**Hand-over after the visit: low robot that carries racks to the picker**

The customer plans and builds goods-to-person warehouses. They put the carrier into their own systems, under their own fleet software, and service it themselves. They want a low mobile robot that drives under a loaded rack, lifts it, carries it to a picking station and turns it to show any side.

- About 600 robots a year, at a mid-market price. Cost matters, but not ahead of uptime.
- Payload 600 kg. The load's centre is up to 900 mm above the floor and 40 mm off the middle.
- Racks are 950 mm square on corner legs, with 800 mm clear between legs and 320 mm underneath. Feet must come 25 mm off the floor within 3 s.
- A quarter turn of the rack in 3 s, also while the robot itself turns beneath it.
- 1.3 m/s laden, 1.8 m/s empty.
- Indoor concrete, ramps to 4 %, 15 mm floor clearance on the level.
- Position codes lie on the floor in a 1,000 mm grid, and under the middle of each rack. An empty robot must turn on the spot within one grid cell.
- Eight hours' work per charge. Their 48 V docks give 16 A through two contacts 40 mm apart, 160 mm above the floor.
- At most 180 kg, the limit of their service trolley.
- One person must be able to change the battery without jacking the robot up.
- An emergency stop within reach on every side. The machine will be assessed to ISO 3691-4.

Processes and suppliers are open.

# The design

**What the racks and the grid fix**

The robot must stay below 320 mm and turn inside a 1,000 mm circle. I set it at 290 high, 630 wide and 922 long over the bumpers. The round corners then sweep a 976 mm circle. That also clears the rack's legs, whose inner corners are 566 mm from the middle, so the body can turn under a lifted rack.

I allow 60 kg for the lifted parts, so the lift needs (600 + 60) × 9.81 = 6.5 kN. I work the linkage out for a load centre 1,000 mm up and 50 mm off the axis, a little beyond the brief.

**Where the driven wheels go**

Two driven wheels at one end and castors at the other would cope with the foot of a ramp. With the axle 250 mm behind the middle, though, the far corners would sweep about 1,430 mm. The wheels therefore sit at mid-length, with two castors at each end.

On a rigid frame that fails at a ramp. With the foot of a 4 % ramp under the axle, the front castors 372 mm ahead are 15 mm up, and the driven wheels hang about 7 mm in the air. So the chassis is two frames, hinged 75 mm ahead of the axle, with 3° of travel each way between rubber-padded stops. The rear frame's arms reach forward to that hinge and hold the nose down. The lift stands on both frames, so about half of any load reaches the driven wheels.

**Wheel drives**

Each wheel has a 750 W servo and a 12:1 planetary reducer in line. The motors' rear ends are 94 mm apart, and the floor camera looks down between them.

- Speed: 3,000 / 12 = 250 rpm on a 160 mm wheel, or 2.1 m/s. Laden, the drives are held to 1.5 m/s.
- Climbing 4 % at 765 kg with 1.5 % rolling resistance: 413 N, or 17 N m a wheel, against 27 rated. Starting at 0.5 m/s² takes 32 N m, against 80 peak.
- Each wheel carries about 1.8 kN; the reducer's output bearings are rated at 6 kN.

The hubs are ductile iron with polyurethane moulded on.

**A lift that tolerates a bending chassis**

Four screw jacks would fit the height. Two would stand on the rear frame, however, and a 4 % bend leans a 150 mm screw by up to 6 mm, so the nuts would bind. Putting all four on the front frame would take the load off the rear castors.

I use four bell cranks with 70 mm arms, two on each frame, joined by tie rods and pushed by one crankshaft through two connecting rods. Links carry the lift frame, and a two-post guide stands in line with the front links, so chassis flex does not work it. One post runs in fixed bushes, the other in a bush that slides and turns crosswise.

The 400 W motor drives through 100:1 and a 60:22 gear pair. At mid-stroke, 1.27 N m × 273 × 0.82 = 284 N m on a 31 mm throw gives about 9 kN, against 6.5 needed. The cranks turn about 147° for the 60 mm stroke, which takes 2.2 s at 66°/s. Near both ends they approach dead centre, so the brake holds little. If the switches fail, a dowel in the crank gear meets the end of a groove in the bearing block.

Laden, the gear mesh puts 3.6 kN on the reducer's shaft (201 N m / 60 mm / cos 20°), and its taper rollers are rated at 5.5 kN. Both gears are case hardened. Pins are hardened 42CrMo4 in lined bushes, which need no greasing.

**Turning the rack, with a camera in the middle**

A centre post with outer rollers would be cheap, but it would stand where the camera must see the rack's code. A crossed-roller slewing ring leaves a 336 mm opening. A 600 kg rack, 950 mm square, has an inertia of about 90 kg m², so 1 rad/s² takes 90 N m and gives a quarter turn in 2.5 s. The second 400 W motor gives 1.27 × 180 × 0.87 = 199 N m. Nothing electric turns with the plate, so there is no slip ring.

The top plate is 12.7 mm aluminium and overhangs the ring by 222 mm. If a rack stands only on the plate's two ends, each takes 2.95 kN: 655 N m on a section 545 mm wide averages 45 MPa, against a yield of about 275. Even across the well, where the holes and their recesses leave 107 mm of width at full thickness, the same moment would average at most 228 MPa. In steel the plate would weigh some 24 kg more, which would take the robot past the 180 kg limit.

**Frames, covers and guards at 600 a year**

The frames are S355 plate, mostly 6.35 and 9.53 mm, laser cut with tabs and slots that locate the main joints for welding. Castings would need patterns and more machining. Welding pulls the plates, so pivot holes are reamed in line afterwards and the bearing blocks' seats are milled last.

The two covers are injection moulded in PC-ABS, with 2° of draft on the outer walls and three slides per tool. Thermoforming has cheaper tools, but each window would need routing and the sunk screw wells would thin. At this volume the tools are the least certain cost in the design.

The lowered plate stays 25 mm above the cover's collar, to leave room for a finger. The lidar's top is level with the collar, at 252 mm; 8 mm higher, only 17 mm would be left over it (290 − 12.7 − 260). Its window begins at 218 mm, 2 mm above the nose's rim, so it sees over the nose. The depth camera hangs under the same bracket and looks out through a slot at 166 mm. A folded hood covers the ring gear, and its skirt slides inside the collar.

**Power, cables and stopping**

The battery holds 51.2 V × 24 Ah = 1,229 Wh, or 8.8 h at an expected mean of 140 W. Sprung contacts in the tail meet the dock and stay dead until the control board reads the charger's voltage.

The 48 V cables cross from one frame to the other outside the side plates. The wheel motors' cables go through those plates, under a welded roof that keeps them off the tie rods. Two cables reach the lift frame, each in a free half loop that bends on at least four diameters.

A lidar and a depth camera watch ahead. Only the thin bumper watches the tail, so the robot turns on the spot and leaves a rack forwards. It backs only onto its dock, unladen, at 0.04 m/s; a delay of 50 ms is then 2 mm of travel. Turning at 50°/s, though, swings the tail's corners at 0.43 m/s: 21 mm in the same time, against the bumper's 3 mm of give. A scanner at the tail or a slower turn has to be worked out before release.

A turning rack's corners reach 672 mm from the middle, past the bumper and partly behind the lidar. Before release, each picking station therefore needs a guard that keeps people out of that circle while a rack turns, which adds cost at every station. Everywhere else the computer turns the plate back as fast as its inertial unit sees the robot turn, so that the rack keeps its heading. A laden robot turns at 50°/s at most, so that the plate, at its 100°/s, can keep up and still turn the rack the other way at 50°/s. How closely the heading holds is to be tested.

**Building it and getting back in**

1. The frames are welded, reamed, milled and painted.
2. Castors, wheel drives and electronics tray go in, and the frames are pinned together.
3. Crankshaft, rods and bell cranks are built on a fixture and lowered in as one unit.
4. Lift frame, ring and hood follow, then battery, covers, top plate and wheels.

For a battery change a short key reaches the rear cover's four screws below the top plate; the cover then slides off backwards and is unplugged. One plug and two screws free the pack, which slides out backwards with the robot on its wheels. The lift motor is harder to reach: top plate, hood and front cover come off before it leaves through the right side. Greasing the gears each year also means removing plate and hood.

**Check against the brief**

- Payload 600 kg: the sums above leave a margin, but they do not cover the slewing ring's tilting load, which has to be worked out against its supplier's rating. To be tested with a proof load.
- Under a 320 mm rack: met, 290 mm.
- Feet 25 mm up in 3 s: the plate reaches 350 mm, so 30 mm, in 2.2 s plus ramps. Sag under load is to be tested.
- Quarter turn in 3 s: met by calculation with the robot standing, 2.5 s. If the robot turns the other way meanwhile, at its 50°/s, the plate's top speed of 100°/s leaves 50°/s for the rack: at 1 rad/s², or 57°/s², that takes 90 / 50 + 50 / 57 = 2.7 s. This is little reserve; to be tested.
- Speed: met, 1.5 m/s laden and 2.1 m/s empty, against 1.3 and 1.8.
- 4 % ramps and load height: to be tested. I estimate that only about 200 N stays on the rear castors in a 1 m/s² stop down a 3° ramp, so the drives hold a laden robot to 0.5 m/s² in a start and 1 m/s² in a stop. A stop on the brakes alone has to be tested as well.
- Floor clearance 15 mm: met, 19 mm under the bumper's end cuffs and 22 mm under the frames.
- Turning in one cell: met, 976 mm, as long as the robot stands within 12 mm of the cell's middle.
- Eight hours: 8.8 h on paper, with little reserve for an ageing battery. The electronics' 4 A at 24 V take 96 W of the 140 W, while rolling laden at 1.3 m/s takes 146 W, so the pack has to be sized again on the customer's real duty. To be tested.
- Dock: contacts 40 mm apart at 160.5 mm, rated at 30 A against 16. Met.
- Mass under 180 kg: the parts as drawn add up to about 165 kg, against the 150 kg usual for this size. To be weighed.
- Battery change without a jack: met, the 12.5 kg pack passes 7.8 mm under the rear bridge.
- Stops on every side: there is one each at front, left, right and tail. Under a rack the side ones lie about 165 mm in from its edge, so their reach is to be tested.
- ISO 3691-4: to be assessed. The lidar's short field between rack legs holds only up to 0.3 m/s with the lift down, which slows every approach. Its plane, above 218 mm, also passes over the standard's 200 mm test cylinder lying on the floor, so a safety-rated sensor has to be added lower down.
- Price: not costed.
- Fleet software and uptime: not shown. The interface and the lives of the wearing parts have to be settled with the customer.
- People clear of a turning rack: missed until the picking stations have their guards, which the model lacks. How a guard lets the picker reach the rack, yet stops it from turning while anyone is inside the circle, has to be worked out with the customer.

design.py (build123d, millimetres) builds the pieces and their assembly, and ends with product, the parts list, where each made piece names the folder of its shop programs. Its other words: bodies: what moves as one, the first standing still; joins: how the copies of a body hold; joints: a tree, each at 0 in the pose drawn; stops: copies that meet at the end of a range; loops: pins that close a linkage; couples: gears, screws, belts and cables; rolls: how it runs on the floor; cables: drawn only; order: each copy with the way it comes from, and how far; show: about six seconds of the product at work; along: threaded on before the wire is fixed; carries: the load of its use; yearly: how many are made in a year; spec: the ratings, loads, sizes and flows of such a product; turn: leaves its place by turning; drives: what moves each axis; tools: tool points with their payload. Part 1 of 5:

FILE: design.py
"""Under-rack lifting robot, 600 kg: two driven wheels, a hinged chassis, a crank lift and a turning plate.

x is forward, y to the robot's left, z up; the origin is on the floor under the middle of the axle.
"""

import functools
import math

from build123d import *


# ---- Shells
BODY_L, BODY_W, BODY_CORNER, BODY_BOW = 455, 309, 126, 850  # half length and half width at the rim; corner and end radii
RIM_Z, CREASE_Z, SHOULDER_Z = 21, 179, 206
TAIL_RISE, RISE_FROM, RISE_TO = 22, 60, -110  # the rear shoulder is higher, and climbs between these x
DRAFT, WALL, LINING = 2, 3.5, 2.5  # LINING: wall of the cups and panels
CORNER_R, SMALL_CORNER_R = 2, 1.5  # inside corners of the shells, and of screw wells, cups and panels; behind them the wall is rounded with its thickness more
SHOULDER = [(CREASE_Z, 0, 0), (197, 11, 24), (SHOULDER_Z, 21, 81)]  # height, inset at the sides, inset at the nose
SHOULDER_INSIDE = [(178, WALL, WALL), (194.5, 13.6, 26.5), (SHOULDER_Z - WALL, 22.3, 81)]
SEAM = 2  # half the gap between the shells at the top of the wheel arch
DECK_Z0, NOSE_Z = 150, 216
COLLAR_Z, COLLAR_LIP, COLLAR_FRONT = 252, 8, 287  # the lowered plate leaves a finger 25 over the collar
DECK = [(444.5, 65), (120, 243), (-152, 243), (-318, 77)]  # half the outline of collar and nose
DECK_CORNER = 12
FACET_X, FACET_Z = 445.5, 160  # the flat under the nose; the depth camera's slot runs on past its lower edge
FAN_X, FAN_Z = 300, 196  # back and floor of the recess round the lidar
WELL_D = 13  # the sunk seats of the shell screws have their floors at FAN_Z too
SIDE_POST, END_POST = (95, 256), (408, 60)
CAMERA_SLOT = (66, 22, 166)  # width, height, middle height
SOCKET_SLOT, SOCKET_DEEP = (38, 32, 104), 16
CHARGE_SLOT, SENSOR_SLOT, TAIL_STOP_Z = (84, 30), (30, 14), 105  # in the tail
COVER_SEAM, PORT = (-222, 142, 84), (84, 101, 10)  # on the rear left side: x, middle height and length of a seam; angle on the corner, height and hole of a plugged port
AXLE_Z, ARCH_R, FENDER_R, WHEEL_FACE = 80, 87, 104, 312  # the rear arch swings 5.6 toward the tyre as the chassis flexes
FENDER_Y = 309.7  # the lip stands 2 behind the wheel's face, to keep the wall thin
POCKET_W, POCKET_H, POCKET_CORNER = 134, 50, 7
POCKET_AT, POCKET_TURN = (420, 154, 146), 10  # middle of the pocket's floor, and its angle in plan
BUTTON_PITCH, BUTTON_UP, BUTTON_HOLES = 43, 2, (16.2, 16.2, 19.2)
STOP_X, STOP_Z, CUP_D, CUP_FLOOR_D, CUP_DEEP = 141, 147, 50, 38, 20
STOP_L = 30  # how far a button reaches behind its panel
BAR_ANGLE, BAR_Z, BAR_L, BAR_W = 57, 119, 98, 14  # upright lights, on the front corners
STRIP_ANGLE, STRIP_Z, STRIP_L, STRIP_W = 56, 78, 98, 12  # level lights, on the rear corners
LENS_T, BAR_SLOT, STRIP_SLOT = 1.8, (371.3, 8.4, 90), (-370, 72, 8)  # x, length and height of the slots behind the lenses
BUMPER_FROM, BUMPER_Z, BUMPER_H, BUMPER_OUT, BUMPER_CUFF = 250, 31, 20, 315, (17, 24)  # the cuff at each end: length, height
RIBBON_FROM, RIBBON_H, RIBBON_T, RIBBON_AIR, RIBBON_LEAD = 305, 12, 2, 1, (55, 33)  # the switch strip in the hollow of the bumper and the y and z of its lead
BUMPER_RIVET_X, RIVET_SINK, RIVET_HOLE, RIVET_SEAT = 260, 3.4, 3.2, 7
LIDAR_X, LIDAR_Z, LIDAR_W, LIDAR_TOP = 404, 182, 62, 252  # level with the collar, for the same finger's room under the plate
LIGHT_BOARD, LIGHT_HOLES, LIGHT_PLUGS, LIGHT_BACK, BOARD_T = (84, 14), 74, 44, 16, 1.6

# ---- Plate and well
PLATE_L, PLATE_W, PLATE_CORNER, PLATE_BOW, PLATE_T, PLATE_TOP = 440, 272.5, 120, 800, 12.7, 290
PLATE_BEVEL, PLATE_DOWEL_ANGLES = 3, (67.5, 112.5)  # under the plate
PLATE_Z = PLATE_TOP - PLATE_T
WELL_R, OUTER_CIRCLE, RACE_CIRCLE = 165, 250, 207.5
PLATE_HOLES = [((RACE_CIRCLE, 8, 0), 11, 19, 6), ((OUTER_CIRCLE, 4, 45), 9, 19, 4), ((OUTER_CIRCLE, 4, 0), 14, 35, 3.5)]  # radius, count, first angle; hole, recess, depth
LABEL, LABEL_X, LABEL_DEEP = (58, 88), -321, 1.5
DISH_T, DISH_R, DISH_WELL_R, DISH_LEDGE_Z, DISH_FLOOR_Z = 1.9, WELL_R - 1.5, 93, 269, 247  # it lifts out through the well, to reach the boards
DISH_SCREW_R, DISH_HOLE, LENS_HOLE, LAMP_R, CAMERA_SCREW_R = 157, (0, 135, 35), 54, 34, 40

# ---- Frames: laser-cut plate, tabbed and welded
BASE_Z, BASE_T, PLATE_STEEL, BASE_GAP = 22, 6.35, 9.53, 5.5  # BASE_GAP: from the shell's outside to the base's edge
FLOOR = BASE_Z + BASE_T
FRONT_BASE_X, REAR_BASE_X, WEB_END, WHEEL_NOTCH = -70, -80, 396, 84
TAB, TAB_PLAY = 30, 0.4
PIN_D, BUSH_D, BUSH_L, BUSH_FLANGE, BUSH_T, END_PLAY = 20, 23, 11.5, 30, 1.5, 0.5  # every pivot has this pin and lined bush
PIN_CLEAR, PIN_HEAD, PIN_HEAD_T, PIN_END, CLIP_T, CLIP_PLAY, GROOVE_D, GROOVE_W = 0.06, 29, 3, 3.5, 1.2, 0.5, 19, 1.3
LEAD, BUSH_LEAD = 0.5, 1.2  # chamfers at the mouths of seats; the larger one clears the radius under a bush's flange
EDGE_BREAK = 0.4  # on cut edges that a hand meets
SHIM_D, SHIM_T = 28, 1  # on the welded frames the fitter picks shims of 0.1 to 2, to bring each stack to its play
PRESS, SEAT_PRESS, SLEEVE_PRESS = 0.05, 0.04, 0.07  # interference of crank pins and posts, of the pins in bell cranks and beams, and of the turned sleeves
THRUST = BUSH_T + END_PLAY  # between two faces that have a bush's flange between them
FRONT_WEB_Y = 208
FRONT_WEB_OUT = FRONT_WEB_Y + PLATE_STEEL
REAR_WEB_Y = FRONT_WEB_OUT + THRUST + SHIM_T
REAR_WEB_OUT = REAR_WEB_Y + PLATE_STEEL
FRONT_WEB_TABS, REAR_WEB_TABS, WALL_TABS, BRIDGE_TAB = (-20, 170, 330), (-130, -240), (-60, 60), 342
FRONT_WALLS, REAR_WALL = (-50, 50 - BASE_T, 306), REAR_BASE_X - BASE_T  # x of each cross wall's rear face
WEB_TOP, WEB_STEP = 138, (365, 105)  # the front web runs on over the lift motor's window, and comes down through the bridge
HINGE, HINGE_EAR, ROCK = (75, 156), 26, 3  # ahead of the axle, so that the rear frame holds the nose down; the wheels keep their grip at the foot and the crest of a 3 degree ramp
HINGE_FLANGE, HINGE_FLANGE_T, HINGE_SCREW_R = 50, 5, 18  # four screws clamp each hinge pin to its rear web
WEB_CREST, ARM_UNDER, ARM_ROOT = 184, 152, (-34, 138)  # the arm of the rear web clears the motors' cables by 5 at the rocker's stop; x where its haunch begins, and z where that ends
ROCKER_ARM, ROCKER_PAD, ROCKER_PAD_Z = 150, (54, 17, 3), (88, 138)  # each front web has a tail between two pads, this far behind the axle; heights of the pads' faces
TAIL_END, TAIL_ROOT, SHOE_L, SHELF_W = -173, -105, 46, 19.5
CASTOR, CASTOR_H, CASTOR_WHEEL, CASTOR_TRAIL, CASTOR_WIDE, CASTOR_HOLES, CASTOR_ROOM, CASTOR_T = (372, 135), 85, 60, 18, 52, (60, 68), 57, 7
REAR_CASTOR, CASTOR_PAD, BAY_HALF = (-335, 205), (41, 45, 10), 150  # the rear castors stand beside the battery's bay; their pads reach so far behind and outside them, with this corner
REAR_WEB_END, REAR_WEB_STEP = -403, (-215, 110)  # x where the web has come down to the bridge, and the height of its end
BRIDGE = [(306, 232), (392, 232), (420, 150)]  # half the outline of the plate that the front castors hang from
REAR_BRIDGE, TAIL_TOP = [(-306, 232), (-378, 232), (-378, 125), (-424, 125)], 142.5  # and of the one that carries the power units; the battery slides out under it
BRIDGE_TOP, TAIL_UNDER = CASTOR_H + PLATE_STEEL, TAIL_TOP - BASE_T
POST_AF, POST_TOP, POST_THREADS = 13, FAN_Z - WALL, ((6, 14), (5, 14))  # thread and depth, below and above
POST_L, TAIL_POST_L = POST_TOP - FLOOR, POST_TOP - TAIL_TOP

# ---- Wheel drives
WHEEL_D, WHEEL_W, HUB_D, HUB_BORE, HUB_T = 160, 48, 140, 122, 14
WHEEL_SCREW_R, WHEEL_SCREW_SEAT, WHEEL_DOWEL_R = 31.5, (11, 6.5), 34
OUTPUT_D, OUTPUT_SEAT, WHEEL_RATIO = 84, 3, 12
WHEEL_DOWEL_SEAT, WHEEL_DOWEL_HOLE, WHEEL_DOWEL_OUT = 5.98, 6.2, 9  # the dowels are pressed into the hub, and stand this far out of it, free in the reducer's flange
WHEEL_FLANGE, WHEEL_FLANGE_T, WHEEL_DOWELS, WHEEL_MOTOR_Y, MOTOR_WINDOW = (120, 72), 10, (120, 30), 195, (83, 108)
REDUCER_PIN_HOLES = (6.02, 6.2)  # one dowel locates the reducer, the other clocks it
MOTOR_750 = dict(flange=80, spigot=70, circle=90, shaft=19, shaft_l=35, length=148, screw=6, box=14, collar=21, clamp=(5, 12))  # trade sizes of an 80 mm servo
MOTOR_400 = dict(flange=60, spigot=50, circle=70, shaft=14, shaft_l=30, length=135, screw=5, box=0, collar=17, clamp=(4, 10))  # and of a 60 mm one
MOTOR_FLANGE_T, COLLAR = 8, (6, 20)  # COLLAR: where a reducer's clamp lies along the motor's shaft

# ---- Lift
STROKE, ARM, BELL_ANGLE, EYE, BELL_EYE = 60, 70, 98, 19, 25
PIVOT_X, PIVOT_Z, TIE_L, LINK_L, ROD_L, THROW = 83, 92, 300, 152, 151, 31
BELL_Y, BELL_T, LINK_T, SHANK, ROD_SHANK = 168, 15.88, 12.7, 20, 24
TIE_BOW = 36  # the tie rods arch over the cables of the wheel drives
INNER_Y, OUTER_Y = BELL_Y - THRUST - LINK_T, BELL_Y + BELL_T + THRUST  # the two planes of links, beside the bell cranks
LUG_Y, LUG_FOOT = BELL_Y - THRUST - SHIM_T - PLATE_STEEL, 64
SLEEVE_D, SLEEVE_SEAT, SLEEVE_L = 36, 32, FRONT_WEB_Y - THRUST - BELL_Y
CRANK_AT, CRANK_T, CRANK_BOSS, SHAFT_D, JOURNAL_D = (225, 145), 28, 3, 32, 25
BEARING_D, BEARING_W, BEARING_RING, BEARING_LIP = 62, 17, 36.6, 55  # 6305, and the bore of the shoulder behind it
SHAFT_SEAT, CRANK_BOSS_D, CRANK_PIN_SEAT = JOURNAL_D + 0.01, 36, 17  # k5
BEARING_SEATS = {1: (BEARING_D - 0.02, BEARING_W), -1: (BEARING_D + 0.02, BEARING_W + 0.5)}  # by side, bore and depth: N7 on the left; on the right G7, and the ring floats
CRANK_OUT, CRANK_RECESS, SHAFT_THREAD = INNER_Y - THRUST, 6.5, 22  # the recess sinks the end screw under the connecting rod
SHAFT_HALF = CRANK_OUT - CRANK_RECESS - 0.5
CHEEK_T, CHEEK_OUT = 31.75, CRANK_OUT - CRANK_T - CRANK_BOSS
CHEEK_Y, CHEEK_MID = CHEEK_OUT - CHEEK_T, CHEEK_OUT - CHEEK_T / 2
DOWEL_SEAT, DOWEL_HOLES, BLOCK_DOWEL_DEEP = 7.98, (8.02, 8.2), 11  # pressed in one piece and free in the other: the first dowel of a pair locates, the second clocks
CHEEK_X, CHEEK_TOE, CHEEK_BOSS, CHEEK_SCREWS, CHEEK_DOWELS = (62, 303), 10, 54, (72, 132, 162, 196), (102, 214)
CHEEK_FOOT, CHEEK_SEAT = FLOOR - 0.5, (247, 40, 9)  # both blocks stand in seats that are milled after welding: length, width, corner
LIFT_MODULE, LIFT_TEETH, LIFT_PINION, LIFT_RATIO, MESH_ANGLE, BACKLASH = 2, 60, 22, 100, -62, 0.15
LIFT_REDUCER_D, LIFT_REDUCER_L, LIFT_FLANGE_T, LIFT_NOSE, LIFT_CIRCLE, LIFT_SHAFT = 80, 104, 18, 64, 85, 22
MOTOR_PASS = (MOTOR_400["flange"] + 4, MOTOR_400["flange"] + 4, 9)  # the lift motor comes out through the idle block and the web
GUIDE_X = PIVOT_X + math.sqrt(ARM**2 - (STROKE / 2) ** 2)  # in line with the front links, so that the chassis flexes without working the guide
GUIDE_Z, GUIDE_BUSH_L, GUIDE_LEDGE, GUIDE_POST_L, YOKE_W, YOKE_H = (115, 175), 30, (21, 4), 173, 32, 32  # the ledge under the bushes: bore, height
POST_SEAT, POST_VENT = 29, 16  # in the yoke
FLOAT_D, FLOAT_L, FLOAT_Z, FLOAT_CLEAR, FLOAT_BORE = 34, 30, 151, 0.08, 20.1  # the right post runs in a bush that slides and turns crosswise, so that the posts cannot bind
TRUNNION_L, TRUNNION_DEEP, KEEPER_Y, KEEPER_D, KEEPER_HOLE = 73, 42, 136, 6, 6.5  # a spring pin through the yoke keeps each trunnion pin
OVERRUN, STOP_DOWEL, STOP_DOWEL_AT, STOP_DOWEL_SEAT, STOP_GROOVE = 6, (12, 24), (42, 40), (11.98, 14), (13, 8)  # a dowel in the crank gear (radius, angle ahead of the pin) runs in a groove of the drive block
SWITCH_R, SWITCH_D, SWITCH_L, SWITCH_GAP, SWITCH_EARLY = 42, 8, 50, 1, 2  # the flank of the crank reaches a switch so many degrees before the end
KEYS = {25: (8, 7, 22), 22: (6, 6, 25), 20: (6, 6, 16)}  # DIN 6885, by shaft: width, height, length; each crank has two of form B, each pinion one of form A
KEY_SINK, END_THREAD = {25: 4, 22: 3.5, 20: 3.5}, {22: (8, 18), 20: (6, 13)}  # DIN 332 threads in the reducers' shafts, and their depths

# ---- Lift frame and plate drive
STANDOFF_L, DECK_T = 20, 9.1  # the lift plate is ground flat after welding, for the slewing ring
DECK_TOP = DISH_LEDGE_Z - DISH_T - STANDOFF_L
DECK_UNDER = DECK_TOP - DECK_T
LIFT_PLATE = [(166, 190), (-174, 190), (-174, 112), (-290, 40)]  # half its outline, beside the ring's round seat
LIFT_PLATE_R, LIFT_PLATE_HOLE, BEAM_TABS = 197, 149, (-125, 120)
RING_BORE, RING_RACE, RING_INNER_TOP, RING_OUTER_Z, RING_FACE = 336, 389, 275, 252, 18
RING_SCREW_R, RING_SCREW_GRIP, RING_SCREW_ANGLES = 181, 16.5, (18, 50, 130, 162, 198, 230, 310, 342)
RING_DOWEL_ANGLES, RING_DOWEL_HOLES, DOWEL_D, DOWEL_L, RING_DOWEL_DEEP = (34, -34), (8.02, 8.3), 8, 16, 9
TURN_MODULE, TURN_TEETH, TURN_PINION, TURN_RATIO = 2.5, 180, 20, 20
TURN_X = -TURN_MODULE * (TURN_TEETH + TURN_PINION) / 2
TURN_BOX, TURN_MOTOR_DOWN, TURN_OFFSET, TURN_ADAPTER, TURN_PILOT, TURN_CIRCLE, TURN_SHAFT, TURN_FACE = 70, 36, 9, 68, 50, 70, 20, 19
ZERO_SWITCH = (-195, -71)

# ---- Guards, and holders of the cables
GUARD_T = 1.9  # also their inner bend radius
HOOD_T, HOOD_POST_L, HOOD_POSTS, HOOD_HOLES = 1.52, 25, [(155, 180), (-163, 180), (-245, 45)], (439, 28)  # the hood covers ring gear and pinion; its holes clear the race and the pinion's screw
HOOD_GAPS, HOOD_OVERLAP = (4, 3, 4, 6, 8), 2  # its skirt slides in the collar with these gaps, from front to tail, and is still inside it with the lift up
HOOD_NOTCH = (28, 11)  # length and height, each way from the skirt's front corners; the crank gear lies under the left one
CABLE_GUARD, CABLE_GUARD_X, STRAP_T = (46, 35.5), -13, 4.76  # a roof in each motor's window, which keeps the cables from the tie rod
LID, LID_DEEP, LID_POST_L = (104, 121), 10, 20  # over the control board, with drip edges
LIFT_GUARD_X, LIFT_GUARD_Z, LIFT_GUARD_DEEP = (216, 234.5, 292.5), (32, 80, 112, 140), 40.5  # x of its foot's end and its walls; its bottom, and the tops of rear wall, face and front wall
LIFT_GUARD_SCREWS = [(224, 54), (224, 72)]
LOOM_BAR_X, LOOM_BAR_W = 169, 16
WHEEL_CABLE, LOOP_CABLES = 12, (11, 5)  # hybrid cable of a 750 W motor; that of a 400 W one, and the rack camera's
TRAY_CLIPS, DECK_CLIPS, CLIP_TURNS, LOOP_POST_L = [(-63, 133), (-68, -82.5)], [(-150, 68), (-157, -70)], (-60, 90), 35  # the screws of the clips at both ends of the two loops to the lift frame
LOOP_FROM = (-165, -100)  # where the half circles of these loops begin: x of the motor cable's, y of the camera's; over the whole stroke they bend on four diameters or more
TONGUES, P_CLIP_T, P_CLIP_W = [(-80, 36), (-76, 16)], 1.2, 10  # of the tray, for its clips: x of the end, and width
BRACKET_GROMMET = (25, 19)  # hole and bore

# ---- Electrics
BATTERY, BATTERY_X, BATTERY_SOCKET = (290, 290, 100), -232, (-90, 108)  # y and z of the socket in its rear face
BATTERY_TONGUE, BATTERY_FOOT_T, BATTERY_SCREW = (7, 60), 4, (-390, 136)  # its tongue lies in a notch of the cross wall, and two screws hold its foot
TRAY_T, TRAY_Z, TRAY_HALF, TRAY_LEG, TRAY_SCREW = 1.9, 140, 146, 72, (50, 68)
PLUGS = {  # on the control board: the way that each looks, and its place along that edge
    "left drive": (180, 36.5), "supply": (180, 21.5), "battery": (180, 8), "charge relay": (180, -3), "dock sensor": (180, -14), "contactor": (180, -28),
    "lift switches": (0, 39), "safety controller": (0, 11), "front shell": (0, -26),
    "computer": (90, -14), "right drive": (270, -3), "rear shell": (270, -25),
}
CONTROL_BOARD, CONTROL_HOLES, CONTROL_Y, CONTROL_STANDOFF = (90, 112), (80, 102), -85, 8
MICRO_FIT = {"computer": 4, "contactor": 6, "rear shell": 8, "left drive": 10, "right drive": 12, "front shell": 16, "safety controller": 24}  # sockets of that series, by their poles
COMPUTER, COMPUTER_HOLES, COMPUTER_Y, COMPUTER_FOOT = (90, 104, 38), (70, 84), 92, 3
FLOOR_CAMERA_HOLES, FLOOR_WINDOW = 40, 78
RACK_CAMERA, CAMERA_BOSS = (72, 96, 30), (6, 1.4)  # the bosses round its screws leave the foam gasket squeezed by 30%
GASKET_T, GASKET_WINDOW, GASKET_HOLE, GASKET_CORNERS = 2, 60, 6.5, (8, 6)
BRACKET_T, BRACKET_W, BRACKET_X, BRACKET_SCREW = 2.66, 94, (322, 360, 436), (336, 30)
LIDAR_HOLES, DEPTH_CAMERA, DEPTH_CAMERA_AT = 44, (22, 90, 25), (425, 39)
SERVO_DRIVE, SERVO_DRIVE_AT, SERVO_DRIVE_HOLES = (123, 80, 34), (165, 82), (111, 60)
# What stands on the bridges: x, y, size, and the pitch of its two screws along y
SAFETY, SPEAKER, CHARGE_SOCKET = (338, -135, (46, 100, 45), 116), (338, 135, (46, 80, 30), 96), (400, 0, (42, 30, 20), 44)
CONVERTER, CONTACTOR, MAIN_FUSE = (-342, 148, (62, 92, 34), 108), (-338, -66, (50, 50, 58), 66), (-350, -162, (46, 70, 30), 86)
CHARGE_RELAY, PRECHARGE, DOCK_SENSOR = (-364, 16, (32, 30, 36), 46), (-324, 6, (28, 36, 26), 48), (-406, -97, (58, 30, 20), 44)
SENSE_RESISTOR = (-326, 62, (16, 20, 12), 36)
CHARGE_BLOCK, CHARGE_SCREW, CHARGE_GRIP = (49, 92, 36), (-406, 38), 10
CHARGE_X, EAR_T, AERIAL, STANDOFF_HOLE = -418.5, 2, (382, 205), 4.2
# Each shell has a loom of its own, joined in boxes on its wall, and one plug; the sockets are on the right webs (x and z in place of x and y)
SHELL_SOCKET, SHELL_PLUG, PLUG_NOSE, JUNCTION, JUNCTION_AT = (345, 50, (26, 34, 18), 46), (22, 30, 22), (18, 26, 8), (40, 30, 14), (245, 150)
SOCKET_AT = {1: SHELL_SOCKET[:2], -1: (-275, 114)}

# ======== Outlines and places that several pieces share

SIDES = (1, -1)
UP = (Align.CENTER, Align.CENTER, Align.MIN)
DOWN = (Align.CENTER, Align.CENTER, Align.MAX)


def lean(z):
    """How far the shell's wall has come in at this height."""
    return (z - RIM_Z) * math.tan(math.radians(DRAFT))


def polar(radius, angle):
    return radius * math.cos(math.radians(angle)), radius * math.sin(math.radians(angle))


def corner_centre(length, width, corner, bow):
    return length - bow + math.sqrt((bow - corner) ** 2 - (width - corner) ** 2), width - corner


def bowed_end(length, width, corner, bow, z=0, end=1):
    """The three arcs that close one end of a bowed outline, from the left side to the right."""
    cx, cy = corner_centre(length, width, corner, bow)
    angle = math.degrees(math.atan2(cy, cx - length + bow))
    rim = [(cx + dx, cy + dy) for dx, dy in (polar(corner, a) for a in (90, (90 + angle) / 2, angle))]
    points = [Vector(end * x, y, z) for x, y in (*rim, (length, 0), *((x, -y) for x, y in rim[::-1]))]
    return [Edge.make_three_point_arc(*points[k:k + 3]) for k in (0, 2, 4)]


def bowed_face(length, width, corner, bow, z=0):
    nose, tail = (bowed_end(length, width, corner, bow, z, end) for end in SIDES)
    sides = [Edge.make_line(nose[0] @ 0, tail[0] @ 0), Edge.make_line(nose[2] @ 1, tail[2] @ 1)]
    return Face(Wire([*tail, *nose, *sides]))


def body_face(inset, z=0):
    return bowed_face(BODY_L - inset, BODY_W - inset, BODY_CORNER - inset, BODY_BOW - inset, z)


@functools.cache
def wall_body(inset):
    """All that lies within the shell's upright wall, this far in from its outside."""
    with BuildPart() as body:
        loft([body_face(inset + lean(z), z) for z in (0, CREASE_Z / 2, CREASE_Z + TAIL_RISE)])
    return body.part


def girdle(z, side, nose, rise=TAIL_RISE):
    """A line round the body: the edges of its front part, of the two climbs and of its rear part."""
    parts = []
    for end, height, inset in ((1, z, nose), (-1, z + rise, side)):
        d = lean(min(height, CREASE_Z + (rise if end < 0 else 0)))
        arcs = bowed_end(BODY_L - d - inset, BODY_W - d - side, BODY_CORNER - d - side, BODY_BOW - d - side, height, end)
        left, right = (Vector(RISE_FROM if end > 0 else RISE_TO, s * (BODY_W - d - side), height) for s in SIDES)
        parts.append([Edge.make_line(left, arcs[0] @ 0), *arcs, Edge.make_line(arcs[2] @ 1, right)])
    third = Vector((RISE_FROM - RISE_TO) / 3, 0, 0)
    ends = [(parts[0][0] @ 0, parts[1][0] @ 0), (parts[0][-1] @ 1, parts[1][-1] @ 1)]
    return parts[0], [Edge.make_bezier(a, a - third, b + third, b) for a, b in ends], parts[1]


@functools.cache
def skin(inside=False):
    """The body up to its shoulder: the outside, or the room in it."""
    rows = [girdle(*row) for row in (SHOULDER_INSIDE if inside else SHOULDER)]
    rim = girdle(RIM_Z - 10, WALL * inside, WALL * inside, 0)
    rings = [Wire([e for part in row for e in part]) for row in (rim, *rows)]
    front, climbs, rear = rows[-1]
    top = [Face(Wire([*part, Edge.make_line(part[-1] @ 1, part[0] @ 0)])) for part in (front, rear)]
    faces = [Face(rings[0]), *Shell.make_loft(rings[:2], True).faces(), *Shell.make_loft(rings[1:]).faces(), *top, Face.make_surface_from_curves(*climbs)]
    return Solid(Shell(faces)).fix()


def deck_face(inset, z):
    with BuildSketch(Plane.XY.offset(z)) as deck:
        Polygon(*both_halves(DECK), align=None)
        fillet(deck.vertices(), DECK_CORNER)
        offset(amount=-inset - (z - DECK_Z0) * math.tan(math.radians(DRAFT)))
    return deck.sketch


@functools.cache
def deck_body(inset):
    """The collar under the plate, and the low wedge that runs from it to the nose."""
    top, step = COLLAR_Z - inset, NOSE_Z - inset
    leaning = lambda x, way, z: (x + way * (inset + lean(RIM_Z + z - DECK_Z0)), z)
    with BuildPart() as deck:
        extrude(deck_face(inset, DECK_Z0), amount=top - DECK_Z0, taper=DRAFT)
        with BuildSketch(Plane.XZ) as side:
            corner = leaning(COLLAR_FRONT, -1, step)
            Polygon(leaning(DECK[-1][0], 1, DECK_Z0), (BODY_L, DECK_Z0), (BODY_L, step), corner, leaning(COLLAR_FRONT, -1, top), leaning(DECK[-1][0], 1, top), align=None)
            fillet(side.vertices().sort_by_distance(corner)[0], CORNER_R + inset)
            if inset:  # under the lips
                fillet(side.vertices().group_by(Axis.Y)[-1], CORNER_R)
        extrude(amount=BODY_W, both=True, mode=Mode.INTERSECT)
    return deck.part


def facing(at, normal, x_dir=None):
    """A place whose z is this normal; its x is level unless it is given."""
    normal = Vector(normal)
    return Plane(at, x_dir or (Vector(0, 0, 1).cross(normal) if abs(normal.Z) < 0.99 else (1, 0, 0)), normal).location


def on_corner(end, side, angle, z):
    """A place on the round corner of the body, looking straight out."""
    cx, cy = corner_centre(BODY_L, BODY_W, BODY_CORNER, BODY_BOW)
    (dx, dy), reach = polar(1, angle), BODY_CORNER - lean(z)
    return facing((end * (cx + reach * dx), side * (cy + reach * dy), z), (end * dx, side * dy, 0))


def pocket_place(side):
    return facing((POCKET_AT[0], side * POCKET_AT[1], POCKET_AT[2]), (*polar(1, side * POCKET_TURN), 0))


def bar_place(side):
    return on_corner(1, side, BAR_ANGLE, BAR_Z)


def strip_place(side):
    return on_corner(-1, side, STRIP_ANGLE, STRIP_Z)


OUT, TILT = polar(1, DRAFT)


def on_side(side, x, z):
    return facing((x, side * (BODY_W - lean(z)), z), (0, side * OUT, TILT))


PORT_PLACE = on_corner(-1, 1, *PORT[:2])
CUP_PLACES = [on_side(s, STOP_X, STOP_Z) for s in SIDES]
CUP_PLACES += [facing((lean(TAIL_STOP_Z) - BODY_L + 0.5, 0, TAIL_STOP_Z), (-OUT, 0, TILT))]  # the third, in the tail


def flared(width, height, corner, start, length, taper=DRAFT, tip=0):
    """A round-cornered plug along z that widens from its sizes at start; tip is the radius of its edge there."""
    grow = length * math.tan(math.radians(taper))
    with BuildPart() as plug:
        with BuildSketch(Plane.XY.offset(start + length).reverse()):
            if width == height == 2 * corner:
                Circle(corner + grow)
            elif min(width, height) == 2 * corner:
                SlotOverall(max(width, height) + 2 * grow, 2 * (corner + grow), rotation=90 * (height > width))
            else:
                RectangleRounded(width + 2 * grow, height + 2 * grow, corner + grow)
        extrude(amount=length, taper=taper)
        if tip:
            fillet(plug.edges().group_by(Axis.Z)[0], tip)
    return plug.part


def turned(profile):
    with BuildPart() as part:
        with BuildSketch(Plane.XZ):
            Polygon(*profile, align=None)
        revolve()
    return part.part


PITCH = {3: 0.5, 4: 0.7, 5: 0.8, 6: 1, 8: 1.25, 10: 1.5}  # ISO coarse


def tapped_hole(d, deep):
    """A blind thread from z = 0 downward, with the drill's hole beyond it."""
    core, end = (d - PITCH[d]) / 2, deep + 3 * PITCH[d]
    with BuildPart() as hole:
        with BuildSketch(Plane.XZ):
            Polygon((0, 0), (d / 2, 0), (d / 2, -deep), (core, -deep), (core, -end), (0, -end - 0.6 * core), align=None)
        revolve()
    return hole.part


def reamed_hole(d, deep):
    """A blind seat from z = 0 downward, with the drill's point beyond it."""
    return turned([(0, 0), (d / 2, 0), (d / 2, -deep), (d / 2 - 0.1, -deep), (d / 2 - 0.1, -deep - 0.5), (0, -deep - 0.5 - 0.3 * (d - 0.2))])


def mouths(builder, d):
    """The round edges of this diameter."""
    return builder.edges().filter_by(GeomType.CIRCLE).filter_by(lambda edge: abs(edge.radius - d / 2) < 0.001)


def grid(pitch_x, pitch_y, x=0, y=0):
    return [(x + i * pitch_x / 2, y + j * pitch_y / 2) for i in SIDES for j in SIDES]


def circle_of(radius, count, start=0, x=0, y=0):
    return [(x + dx, y + dy) for dx, dy in (polar(radius, start + 360 * k / count) for k in range(count))]


def both_halves(half):
    return [*half, *((x, -y) for x, y in half[::-1])]


def hull(a, radius_a, b, radius_b):
    """Two circles and the straight flanks between them."""
    angle = math.degrees(math.atan2(b[1] - a[1], b[0] - a[0]))
    flare = math.degrees(math.acos((radius_a - radius_b) / math.dist(a, b)))
    at = lambda centre, radius, turn: (centre[0] + polar(radius, angle + turn)[0], centre[1] + polar(radius, angle + turn)[1])
    with BuildSketch() as outline:
        with BuildLine():
            ThreePointArc(at(a, radius_a, flare), at(a, radius_a, 180), at(a, radius_a, -flare))
            ThreePointArc(at(b, radius_b, -flare), at(b, radius_b, 0), at(b, radius_b, flare))
            for turn in (flare, -flare):
                Line(at(a, radius_a, turn), at(b, radius_b, turn))
        make_face()
    return outline.sketch


def gear_face(module, teeth):
    """A 20 degree involute gear with a tooth on +x."""
    pitch = module * teeth / 2
    base, root, tip = pitch * math.cos(math.radians(20)), pitch - 1.25 * module, pitch + module
    involute = lambda r: math.tan(a := math.acos(min(base / r, 1))) - a
    half = lambda r: math.degrees((math.pi * module - 2 * BACKLASH) / (4 * pitch) + involute(pitch) - involute(r))
    start, edges = max(base, root), []
    for k in range(teeth):
        at = lambda r, way, k=k: Vector(*polar(r, 360 * k / teeth + way * half(r)))
        for way in (-1, 1):
            edges.append(Edge.make_three_point_arc(at(start, way), at(pitch, way), at(tip, way)))
            if start > root:
                edges.append(Edge.make_line(at(root, way), at(start, way)))
        edges += [Edge.make_line(at(tip, -1), at(tip, 1)), Edge.make_line(at(root, 1), at(root, -1, k + 1))]
    return Face(Wire(edges))


def keyed_bore(d, *angles):
    """A bore with its DIN 6885 keyways."""
    with BuildSketch() as bore:
        Circle(d / 2)
        for angle in angles:
            Rectangle(keyway_top(d), KEYS[d][0], rotation=angle, align=(Align.MIN, Align.CENTER))
    return bore.sketch


def keyway_top(d):
    return d / 2 - KEY_SINK[d] + KEYS[d][1] + 0.3


def key_seat(d, z, angle=0):
    """The place of a key on a shaft along z: its underside, with its length along x."""
    return Rot(0, 0, angle) * Plane((d / 2 - KEY_SINK[d], 0, z), (0, 0, 1), (1, 0, 0)).location


# ======== Shells and what sits in them

def fender(side):
    """The raised lip round a wheel arch."""
    with BuildPart() as lip:
        with BuildSketch():
            with BuildLine():
                ThreePointArc((FENDER_R, BODY_W - 7), (FENDER_R - 8, FENDER_Y - 2), (ARCH_R - 4, FENDER_Y))
                Polyline((ARCH_R - 4, FENDER_Y), (0, FENDER_Y), (0, BODY_W - 14), (FENDER_R, BODY_W - 14), (FENDER_R, BODY_W - 7))
            make_face()
        revolve(axis=Axis.Y)
    return lip.part.moved(Pos(0, 0, AXLE_Z) * Rot(0, -90, 0) * Rot(90 - 90 * side, 0, 0))


def fender_relief(side):
    """Thins the wall behind the lip, and runs straight down so that the core can leave."""
    with BuildPart() as relief:
        with BuildSketch(Plane(facing((0, side * (FENDER_Y - WALL + 0.5), 0), (0, side, 0.009)))):
            SlotOverall(2 * (AXLE_Z + FENDER_R - 9), 2 * (FENDER_R - 9), rotation=90)
        extrude(amount=-12, taper=-35)
    return relief.part


def fan_recess(grow):
    with BuildPart() as fan:
        extrude(deck_face(2.5 - grow, NOSE_Z + 1), amount=FAN_Z - NOSE_Z - 1 - grow, taper=1)
        split(bisect_by=Plane((FAN_X - grow, 0, FAN_Z), z_dir=(OUT, 0, TILT)))
        fillet(fan.edges().filter_by(Plane.XY, reverse=True).sort_by(Axis.X)[:2], CORNER_R + 1 + grow)
        fillet(fan.edges().group_by(Axis.Z)[0], CORNER_R + grow)
    return fan.part


@functools.cache
def crowned_body(inset):
    """The body with its collar, the lidar's recess and the screw wells: the outside, or with the wall as inset the room in it."""
    d = WELL_D + 2 * inset
    wells = [flared(d, d, d / 2, FAN_Z - inset, 45, 1, SMALL_CORNER_R).moved(Pos(x, y)) for x, y in shell_screws(1)[:2] + shell_screws(-1)]
    with BuildPart() as body:
        add(skin(inset > 0))
        add(deck_body(inset))
        fillet(body.edges(Select.NEW), CORNER_R + inset)
        add([fan_recess(inset), *wells], mode=Mode.SUBTRACT)
        if inset:
            fillet(body.edges(Select.NEW), CORNER_R)
    return body.part


def shell_screws(end):
    return [(end * x, s * y) for x, y in (SIDE_POST, END_POST) for s in SIDES]


@functools.cache
def shell_outside(end):
    """A shell as a solid lump, before its windows."""
    with BuildPart() as lump:
        add(crowned_body(0))
        add([fender(s) for s in SIDES])
        if end > 0:
            add(flared(2 * DECK[0][1], 80, 3, 0, 10, 20, SMALL_CORNER_R).moved(facing((FACET_X, 0, FACET_Z + 40), (OUT, 0, TILT)) * Pos(0, 0, -0.7)), mode=Mode.SUBTRACT)
        with Locations((-end * 30, 0, RIM_Z)):
            Box(2 * BODY_L, 3 * BODY_W, COLLAR_Z, align=(Align.MIN if end > 0 else Align.MAX, Align.CENTER, Align.MIN), mode=Mode.INTERSECT)
    return lump.part


@functools.cache
def shell_room(end):
    """The room under a shell."""
    with BuildPart() as room:
        add(crowned_body(WALL))
        if end > 0:
            add(flared(2 * DECK[0][1] + 8, 86, 6, 0, 12, 20).moved(facing((FACET_X, 0, FACET_Z + 40), (OUT, 0, TILT)) * Pos(0, 0, -0.7 - WALL)), mode=Mode.SUBTRACT)
            fillet(room.edges(Select.NEW), SMALL_CORNER_R)
        add([fender_relief(s) for s in SIDES])
        with Locations((-end * 40, 0, RIM_Z - 5)):
            Box(2 * BODY_L, 3 * BODY_W, COLLAR_Z, align=(Align.MIN if end > 0 else Align.MAX, Align.CENTER, Align.MIN), mode=Mode.INTERSECT)
    return room.part


def pocket_plug(grow):
    return flared(POCKET_W - 4 + 2 * grow, POCKET_H - 3 + 2 * grow, POCKET_CORNER + grow, -grow, 45, 3, SMALL_CORNER_R + grow)


def light_slot(end, side):
    x, length, height = BAR_SLOT if end > 0 else STRIP_SLOT
    return flared(length, height, min(length, height) / 2, 244 + 26 * (end > 0), 100, 0.8).moved(facing((x, 0, BAR_Z if end > 0 else STRIP_Z), (0, side, 0)))


COLLAR_LEAN = lean(RIM_Z + COLLAR_Z - DECK_Z0)
MOUTH_X = (DECK[-1][0] + COLLAR_LEAN + COLLAR_LIP, COLLAR_FRONT - COLLAR_LEAN - COLLAR_LIP)  # between the collar's lips


def collar_mouth():
    """Between the lips, the collar's inside runs straight on to its top."""
    with BuildPart() as mouth:
        extrude(deck_face(WALL, DECK_Z0), amount=COLLAR_Z - DECK_Z0, taper=DRAFT)
        with BuildSketch(Plane.XZ), Locations((sum(MOUTH_X) / 2, COLLAR_Z)):
            Trapezoid(MOUTH_X[1] - MOUTH_X[0] + 1, 3 * WALL, 90 - DRAFT, align=(Align.CENTER, Align.MAX))
        extrude(amount=BODY_W, both=True, mode=Mode.INTERSECT)
    return mouth.part


@functools.cache
def shell_windows(end):
    """The openings of a shell, by the way that they look."""
    with BuildPart() as seam:
        with BuildSketch(Plane.XZ):
            Polygon((-end * 60, 0), (end * (SEAM - 1.5), 0), (end * SEAM, 2 * AXLE_Z), (end * (SEAM + 2.5), PLATE_TOP), (-end * 60, PLATE_TOP), align=None)
        extrude(amount=2 * BODY_W, both=True)
    up = [seam.part, collar_mouth(), *(flared(5.6, 5.6, 2.8, FAN_Z - 6, 7, 3).moved(Pos(x, y)) for x, y in shell_screws(end))]
    cup = flared(CUP_D + 3, CUP_D + 3, CUP_D / 2 + 1.5, -7, 12, 4)
    windows = {"up": up}
    for s, place in zip(SIDES, CUP_PLACES):
        arch = flared(2 * ARCH_R, 2 * ARCH_R, ARCH_R, BODY_W - 12, 20, 3).moved(facing((0, 0, AXLE_Z), (0, s, 0)))
        pilot = flared(RIVET_HOLE, RIVET_HOLE, RIVET_HOLE / 2, BODY_W - 6, 8, 1).moved(facing((end * BUMPER_RIVET_X, 0, BUMPER_Z), (0, s, 0)))
        windows["side", s] = [arch, pilot, light_slot(end, s), *([cup.moved(place)] if end > 0 else [])]
    tail = [(*CHARGE_SLOT, TAIL_TOP + CHARGE_BLOCK[2] / 2, 0), (*SENSOR_SLOT, TAIL_TOP + DOCK_SENSOR[2][2] / 2, DOCK_SENSOR[1])]
    slots = [(*CAMERA_SLOT, 0), (*SOCKET_SLOT, 0)] if end > 0 else tail
    windows["end"] = [flared(w, h, 3, BODY_L - 22, 26, 4).moved(facing((0, y, z), (end, 0, 0))) for w, h, z, y in slots]
    windows["end"].append(flared(5, 5, 2.5, BODY_L - 10, 12, 4).moved(facing((0, end * RIBBON_LEAD[0], RIBBON_LEAD[1]), (end, 0, 0))))
    if end > 0:
        up.append(flared(LIDAR_W + 3, LIDAR_W + 3, 7, FAN_Z - 6, 7, 3).moved(Pos(LIDAR_X - 0.5, 0)))
        windows["end"] += [flared(POCKET_W - 4, POCKET_H - 2, POCKET_CORNER, POCKET_AT[0] - 14, 50, 3).moved(facing((0, s * (POCKET_AT[1] + 2.5), POCKET_AT[2]), (1, 0, 0))) for s in SIDES]
    else:
        windows["end"].append(cup.moved(CUP_PLACES[2]))
        windows["side", 1] += [flared(1.4, COVER_SEAM[2], 0.7, -0.6, 2, 10).moved(on_side(1, *COVER_SEAM[:2])),
                               flared(PORT[2], PORT[2], PORT[2] / 2, -6, 8, 1).moved(facing(PORT_PLACE.position, (0, 1, 0)))]
    return windows


def shell(end):
    with BuildPart() as cover:
        add(shell_outside(end))
        add(shell_room(end), mode=Mode.SUBTRACT)
        for openings in shell_windows(end).values():
            for opening in openings:
                add(opening, mode=Mode.SUBTRACT)
    return cover.part


def make_front_shell():
    return shell(1)


def make_rear_shell():
    return shell(-1)


def wall_seen_from(place, inset):
    return wall_body(inset).moved(place.inverse())


def wall_layer(place, inset, thickness, plug):
    """The part of a plug that lies in one layer of the shell's wall."""
    with BuildPart() as layer:
        add(plug)
        add(wall_seen_from(place, inset), mode=Mode.INTERSECT)
        add(wall_seen_from(place, inset + thickness), mode=Mode.SUBTRACT)
    return layer.part


def button_spots(side):
    """Across the pocket from the robot's middle outward."""
    return [(side * k * BUTTON_PITCH, BUTTON_UP) for k in (-1, 0, 1)]


def panel_back():
    """The pocket's far side, and the flange that is bonded to the shell; both run on through the wall."""
    with BuildPart() as back:
        add(flared(POCKET_W + 10, POCKET_H + 8, POCKET_CORNER + 5, -10, 60, 1))
        add(wall_seen_from(pocket_place(1), WALL + LINING), mode=Mode.SUBTRACT)
        add(pocket_plug(LINING))
        fillet(back.edges(Select.NEW), SMALL_CORNER_R)
    return back.part


def make_left_button_panel():
    with BuildPart() as panel:
        add(panel_back())
        add(wall_seen_from(pocket_place(1), WALL), mode=Mode.INTERSECT)
        add(pocket_plug(0), mode=Mode.SUBTRACT)
        for spot, hole in zip(button_spots(1), BUTTON_HOLES):
            with Locations(spot):
                Cylinder(hole / 2, 2 * LINING + 2, mode=Mode.SUBTRACT)
    return panel.part


def make_right_button_panel():
    with BuildPart() as panel:
        add(make_left_button_panel())
        mirror(about=Plane.YZ, mode=Mode.REPLACE)
    return panel.part


CUP_SECTION = [(BUTTON_HOLES[1] / 2, -CUP_DEEP), (CUP_FLOOR_D / 2, -CUP_DEEP), (CUP_D / 2, -0.2), (CUP_D / 2 + 1.3, -0.2), (CUP_D / 2 + 1.5, -WALL), (CUP_D / 2 + 5, -WALL),
               (CUP_D / 2 + 4.9, -WALL - LINING), (CUP_D / 2 + 0.8, -WALL - LINING), (CUP_FLOOR_D / 2 + 1.8, -CUP_DEEP - LINING), (BUTTON_HOLES[1] / 2, -CUP_DEEP - LINING)]


def make_stop_button_cup():
    with BuildPart() as cup:
        with BuildSketch(Plane.XZ) as section:
            Polygon(*CUP_SECTION, align=None)
            for k, radius in ((1, SMALL_CORNER_R), (-2, SMALL_CORNER_R + LINING), (-3, SMALL_CORNER_R)):  # the floor inside and behind, and the flange's root
                fillet(section.vertices().sort_by_distance(CUP_SECTION[k])[0], radius)
        revolve()
    return cup.part


def lens(end, place):
    """A cap that is bonded to the shell; its two bosses reach through the slot and carry the board."""
    width, height = (BAR_W, BAR_L) if end > 0 else (STRIP_L, STRIP_W)
    spots = [(0, s * LIGHT_HOLES / 2) if end > 0 else (s * LIGHT_HOLES / 2, 0) for s in SIDES]
    with BuildPart() as light:
        add(wall_layer(place, -LENS_T, LENS_T, flared(width, height, min(width, height) / 2, -5, 22, 1).moved(Rot(180, 0, 0))))
        with BuildPart():
            with Locations(Pos(0, 0, -LIGHT_BACK)), Locations(*spots):
                Cone(2.9, 3.2, LIGHT_BACK + 4, align=UP)
            add(wall_seen_from(place, -0.5), mode=Mode.INTERSECT)
        with BuildPart(mode=Mode.SUBTRACT):
            with Locations(Pos(0, 0, -LIGHT_BACK)), Locations(*spots):
                Cone(1.2, 1, LIGHT_BACK + 4, align=UP)
            add(wall_seen_from(place, 0.2), mode=Mode.INTERSECT)
    return light.part


def make_front_lens():
    return lens(1, bar_place(1))


def make_rear_left_lens():
    return lens(-1, strip_place(1))


def make_rear_right_lens():
    return lens(-1, strip_place(-1))


def ribbon_room(height, deep):
    """Against the shell's wall, round both corners; the bumper's ends are solid."""
    with BuildPart() as room:
        with Locations((RIBBON_FROM, 0, BUMPER_Z)):
            Box(BODY_L, 2 * BUMPER_OUT, height, align=(Align.MIN, Align.CENTER, Align.CENTER))
        add(wall_body(-deep), mode=Mode.INTERSECT)
    return room.part


def bumper_hollow():
    return ribbon_room(RIBBON_H + 0.4, RIBBON_T + RIBBON_AIR)


def bumper_band(height):
    with BuildPart() as band:
        extrude(body_face(BODY_W - BUMPER_OUT, BUMPER_Z - height / 2), amount=height)
        fillet(band.edges().filter_by(Axis.Z, reverse=True), 4.5)
    return band.part


def make_bumper():
    with BuildPart() as bumper:
        add(bumper_band(BUMPER_CUFF[1]))
        split(bisect_by=Plane.YZ.offset(BUMPER_FROM + BUMPER_CUFF[0]), keep=Keep.BOTTOM)
        add(bumper_band(BUMPER_H))
        with BuildSketch():  # its ends run out at a slant
            Polygon((BUMPER_FROM, BODY_W), (BUMPER_FROM + 8, BODY_W + 12), (2 * BODY_L, BODY_W + 12), (2 * BODY_L, -BODY_W - 12), (BUMPER_FROM + 8, -BODY_W - 12), (BUMPER_FROM, -BODY_W),
                    (BUMPER_FROM, -BODY_W + 5), (BUMPER_FROM, BODY_W - 5), align=None)
        extrude(amount=AXLE_Z, mode=Mode.INTERSECT)
        add(bumper_hollow(), mode=Mode.SUBTRACT)
        add(wall_body(0), mode=Mode.SUBTRACT)
        with Locations(*(facing((BUMPER_RIVET_X, s * BUMPER_OUT, BUMPER_Z), (0, s, 0)) for s in SIDES)):
            CounterBoreHole(RIVET_HOLE / 2, RIVET_SEAT / 2, RIVET_SINK, 10)
    return bumper.part


def make_bumper_switch():
    with BuildPart() as ribbon:
        add(ribbon_room(RIBBON_H, RIBBON_T))
        add(wall_body(0), mode=Mode.SUBTRACT)
    return ribbon.part


def post(length):
    with BuildPart() as bar:
        with BuildSketch():
            RegularPolygon(POST_AF / 2, 6, major_radius=False)
        extrude(amount=length)
        for z, way, thread in zip((0, length), (-1, 1), POST_THREADS):
            add(tapped_hole(*thread).moved(facing((0, 0, z), (0, 0, way))), mode=Mode.SUBTRACT)
    return bar.part


def make_shell_post():
    return post(POST_L)


def make_tail_post():
    return post(TAIL_POST_L)


# ======== Plate and well

def label_face():
    with BuildSketch(Plane.XY.offset(PLATE_T)) as label, Locations((LABEL_X, 0)):
        RectangleRounded(*LABEL, 4)
    return label.sketch


PLATE_DOWELS = [polar(RACE_CIRCLE, angle) for angle in PLATE_DOWEL_ANGLES]
PLATE_DOWEL_DEEP = DOWEL_L - RING_DOWEL_DEEP + 1


def make_top_plate():
    with BuildPart() as plate:
        extrude(bowed_face(PLATE_L, PLATE_W, PLATE_CORNER, PLATE_BOW), amount=PLATE_T)
        chamfer(plate.edges().group_by(Axis.Z)[0], PLATE_BEVEL)
        add([reamed_hole(d, PLATE_DOWEL_DEEP).moved(facing((*spot, 0), (0, 0, -1))) for spot, d in zip(PLATE_DOWELS, RING_DOWEL_HOLES)], mode=Mode.SUBTRACT)
        with Locations((0, 0, PLATE_T)):
            Hole(WELL_R)
            for pattern, hole, recess, deep in PLATE_HOLES:
                with PolarLocations(*pattern):
                    CounterBoreHole(hole / 2, recess / 2, deep)
        extrude(label_face(), amount=-LABEL_DEEP, mode=Mode.SUBTRACT)
        open_holes = [edge for _, hole, _, _ in PLATE_HOLES[1:] for edge in mouths(plate, hole)]  # no screws stand in them
        chamfer(plate.edges().group_by(Axis.Z)[-1] + mouths(plate, 2 * WELL_R).sort_by(Axis.Z)[:1] + open_holes, EDGE_BREAK)
    return plate.part

def dish_line(lift):
    """The dish's section from the middle outward, this far above its underside."""
    deep = DISH_LEDGE_Z - DISH_FLOOR_Z
    with BuildLine(Plane.XZ) as line:
        wall = DISH_WELL_R + DISH_T - lift
        Line((0, lift), (wall - 5 + lift, lift))
        RadiusArc((wall - 5 + lift, lift), (wall, 5), lift - 5)
        Line((wall, 5), (wall, deep - 3))
        RadiusArc((wall, deep - 3), (wall + 3 + lift, deep + lift), 3 + lift)
        Line((wall + 3 + lift, deep + lift), (DISH_R, deep + lift))
    return line.line


DISH_HOLES = [  # places, height, diameter: for the camera's lamps and screws, the dish's screws, and the service hole
    (circle_of(LAMP_R, 4, 45), 0, 9), (circle_of(CAMERA_SCREW_R, 2, 90), 0, 3.4),
    (circle_of(DISH_SCREW_R, 4), DISH_LEDGE_Z - DISH_FLOOR_Z, 4.5), ([DISH_HOLE[:2]], DISH_LEDGE_Z - DISH_FLOOR_Z, DISH_HOLE[2]),
]
DISH_OPENINGS = [([(0, 0)], 0, LENS_HOLE), DISH_HOLES[0], DISH_HOLES[-1]]  # those that no screw covers


def make_well_dish():
    under, over = (Wire(dish_line(lift).edges()) for lift in (0, DISH_T))
    with BuildPart() as dish:
        revolve(Face(Wire([*under.edges(), *over.edges(), *(Edge.make_line(under @ k, over @ k) for k in (0, 1))])))
        Hole(LENS_HOLE / 2)
        for spots, _, d in DISH_HOLES:
            with Locations(*spots):
                Hole(d / 2)
        chamfer(mouths(dish, 2 * DISH_R) + [edge for _, _, d in DISH_OPENINGS for edge in mouths(dish, d)], EDGE_BREAK)
    return dish.part


# ======== Wheels: their faces are at z = 0 and look along +z

def make_wheel_hub():
    with BuildPart() as hub:
        with BuildSketch(Plane.XZ) as section:
            Polygon((0, 0), (HUB_D / 2, 0), (HUB_D / 2, -WHEEL_W), (HUB_BORE / 2, -WHEEL_W), (HUB_BORE / 2, -HUB_T), (OUTPUT_D / 2 + 0.02, -HUB_T),
                    (OUTPUT_D / 2 + 0.02, OUTPUT_SEAT - HUB_T), (0, OUTPUT_SEAT - HUB_T), align=None)
            chamfer([v for v in section.vertices() if v.Y == -HUB_T and v.X < HUB_BORE / 2], 0.5)
        revolve()
        with PolarLocations(WHEEL_SCREW_R, 6):
            CounterBoreHole(3.3, WHEEL_SCREW_SEAT[0] / 2, WHEEL_SCREW_SEAT[1], HUB_T)
        with PolarLocations(WHEEL_DOWEL_R, 2, 30):
            Hole(WHEEL_DOWEL_SEAT / 2, HUB_T)
        chamfer(mouths(hub, WHEEL_DOWEL_SEAT), LEAD)
        chamfer(mouths(hub, WHEEL_SCREW_SEAT[0]).group_by(Axis.Z)[-1] + mouths(hub, HUB_BORE).group_by(Axis.Z)[0], EDGE_BREAK)
    return hub.part


def make_tyre():
    with BuildPart() as tyre:
        Cylinder(WHEEL_D / 2, WHEEL_W, align=DOWN)
        fillet(tyre.edges().filter_by(GeomType.CIRCLE), 2)
        Hole(HUB_D / 2)
    return tyre.part


# ======== Frames. Upright plates are drawn flat: their y is the robot's height.

PIVOTS = (PIVOT_X, PIVOT_X - TIE_L)
SUNK_M6 = dict(radius=3.3, counter_sink_radius=6.72, counter_sink_angle=90)  # for ISO 10642


def base_slots(webs, web_y, walls, pivot):
    with BuildSketch() as slots:
        with Locations(*((x, s * (web_y + PLATE_STEEL / 2)) for x in webs for s in SIDES), *((pivot, s * (LUG_Y + PLATE_STEEL / 2)) for s in SIDES)):
            Rectangle(TAB + TAB_PLAY, PLATE_STEEL + TAB_PLAY)
        with Locations(*((x + BASE_T / 2, y) for x in walls for y in WALL_TABS)):
            Rectangle(BASE_T + TAB_PLAY, TAB + TAB_PLAY)
    return slots.sketch


CASTOR_SPOTS = {1: both_halves([CASTOR]), -1: both_halves([REAR_CASTOR])}
BATTERY_SCREWS, TAIL_POSTS = both_halves([BATTERY_SCREW]), shell_screws(-1)[2:]


def base_outline(end, start):
    with BuildSketch() as outline:
        add(body_face(BASE_GAP))
        with Locations((start, 0)):
            Rectangle(2 * BODY_L, 2 * BODY_W, align=(Align.MIN if end > 0 else Align.MAX, Align.CENTER), mode=Mode.INTERSECT)
        with Locations(*((0, s * BODY_W) for s in SIDES)):  # for the wheels, and the shell's lip beside them
            RectangleRounded(2 * WHEEL_NOTCH, 2 * (BODY_W - REAR_WEB_OUT - 10), 6, mode=Mode.SUBTRACT)
        with Locations(*CASTOR_SPOTS[end]):
            Circle(CASTOR_ROOM, mode=Mode.SUBTRACT)
        with Locations(*((end * BUMPER_RIVET_X, s * (BODY_W - BASE_GAP)) for s in SIDES)):  # for the rivets' tails
            Circle(5, mode=Mode.SUBTRACT)
    return outline.sketch


def block_seats():
    with BuildSketch(Plane.XY.offset(BASE_T)) as seats, Locations(*both_halves([((sum(CHEEK_X) - CHEEK_TOE) / 2, CHEEK_MID)])):
        RectangleRounded(*CHEEK_SEAT)
    return seats.sketch


def make_front_base():
    with BuildPart() as base:
        with BuildSketch():
            add(base_outline(1, FRONT_BASE_X))
            add(base_slots(FRONT_WEB_TABS, FRONT_WEB_Y, FRONT_WALLS, PIVOTS[0]), mode=Mode.SUBTRACT)
            Circle(FLOOR_WINDOW / 2, mode=Mode.SUBTRACT)  # the floor camera looks through here
        extrude(amount=BASE_T)
        chamfer(base.edges().filter_by(Axis.Z, reverse=True), EDGE_BREAK)
        extrude(block_seats(), amount=CHEEK_FOOT - FLOOR, mode=Mode.SUBTRACT)
        with Locations(*(Location((x, y), (180, 0, 0)) for x, y in shell_screws(1) + CHEEK_FEET)):
            CounterSinkHole(**SUNK_M6)
        for x, d in zip(CHEEK_DOWELS, DOWEL_HOLES):
            with Locations(*((x, s * CHEEK_MID) for s in SIDES)):
                Hole(d / 2)
            chamfer(mouths(base, d).group_by(Axis.Z)[0], EDGE_BREAK)
    return base.part


def make_rear_base():
    with BuildPart() as base:
        with BuildSketch():
            add(base_outline(-1, REAR_BASE_X))
            add(base_slots(REAR_WEB_TABS, REAR_WEB_Y, [REAR_WALL], PIVOTS[1]), mode=Mode.SUBTRACT)
            with Locations(*both_halves([(CASTOR_WALL + BASE_T / 2, CASTOR_WALL_TAB)])):
                Rectangle(BASE_T + TAB_PLAY, TAB + TAB_PLAY, mode=Mode.SUBTRACT)
            with Locations(*TAIL_POSTS):  # a driver reaches the screws of the tail posts through these
                Circle(8, mode=Mode.SUBTRACT)
        extrude(amount=BASE_T)
        chamfer(base.edges().filter_by(Axis.Z, reverse=True), EDGE_BREAK)
        with Locations(*(Location((x, y), (180, 0, 0)) for x, y in shell_screws(-1)[:2])):
            CounterSinkHole(**SUNK_M6)
        with Locations(*BATTERY_SCREWS):
            Hole(3)  # M6
    return base.part


CHEEK_FEET = [(x, s * CHEEK_MID) for x in CHEEK_SCREWS for s in SIDES]
CHEEK_PINS = [(x, s * CHEEK_MID) for x in CHEEK_DOWELS for s in SIDES]
CASTOR_WALL, CASTOR_WALL_TAB = REAR_CASTOR[0] + CASTOR_ROOM + 8, (BAY_HALF + REAR_WEB_Y) / 2


def tabs(spots, height):
    """Tabs that stand in the slots of the next plate, and end short of its far face for the plug weld."""
    with BuildSketch() as row:
        with Locations(*spots):
            Rectangle(TAB, 2 * (height - 0.5))
    return row.sketch


def tail_edge(k, x):
    """A point on the lower (0) or upper (1) edge of the front web's tail; that edge lies flat on its pad at the end of the chassis's travel."""
    rock = math.radians(ROCK)
    return x, HINGE[1] + (ROCKER_PAD_Z[k] - HINGE[1]) / math.cos(rock) - SIDES[k] * (x - HINGE[0]) * math.tan(rock)


def socket_screws(end):
    x, z = SOCKET_AT[end]
    return [(x + s * SHELL_SOCKET[3] / 2, z) for s in SIDES]


WINDOW_TOP, HINGE_SCREWS = AXLE_Z + MOTOR_WINDOW[1] - MOTOR_WINDOW[0] / 2, circle_of(HINGE_SCREW_R, 4, 45)
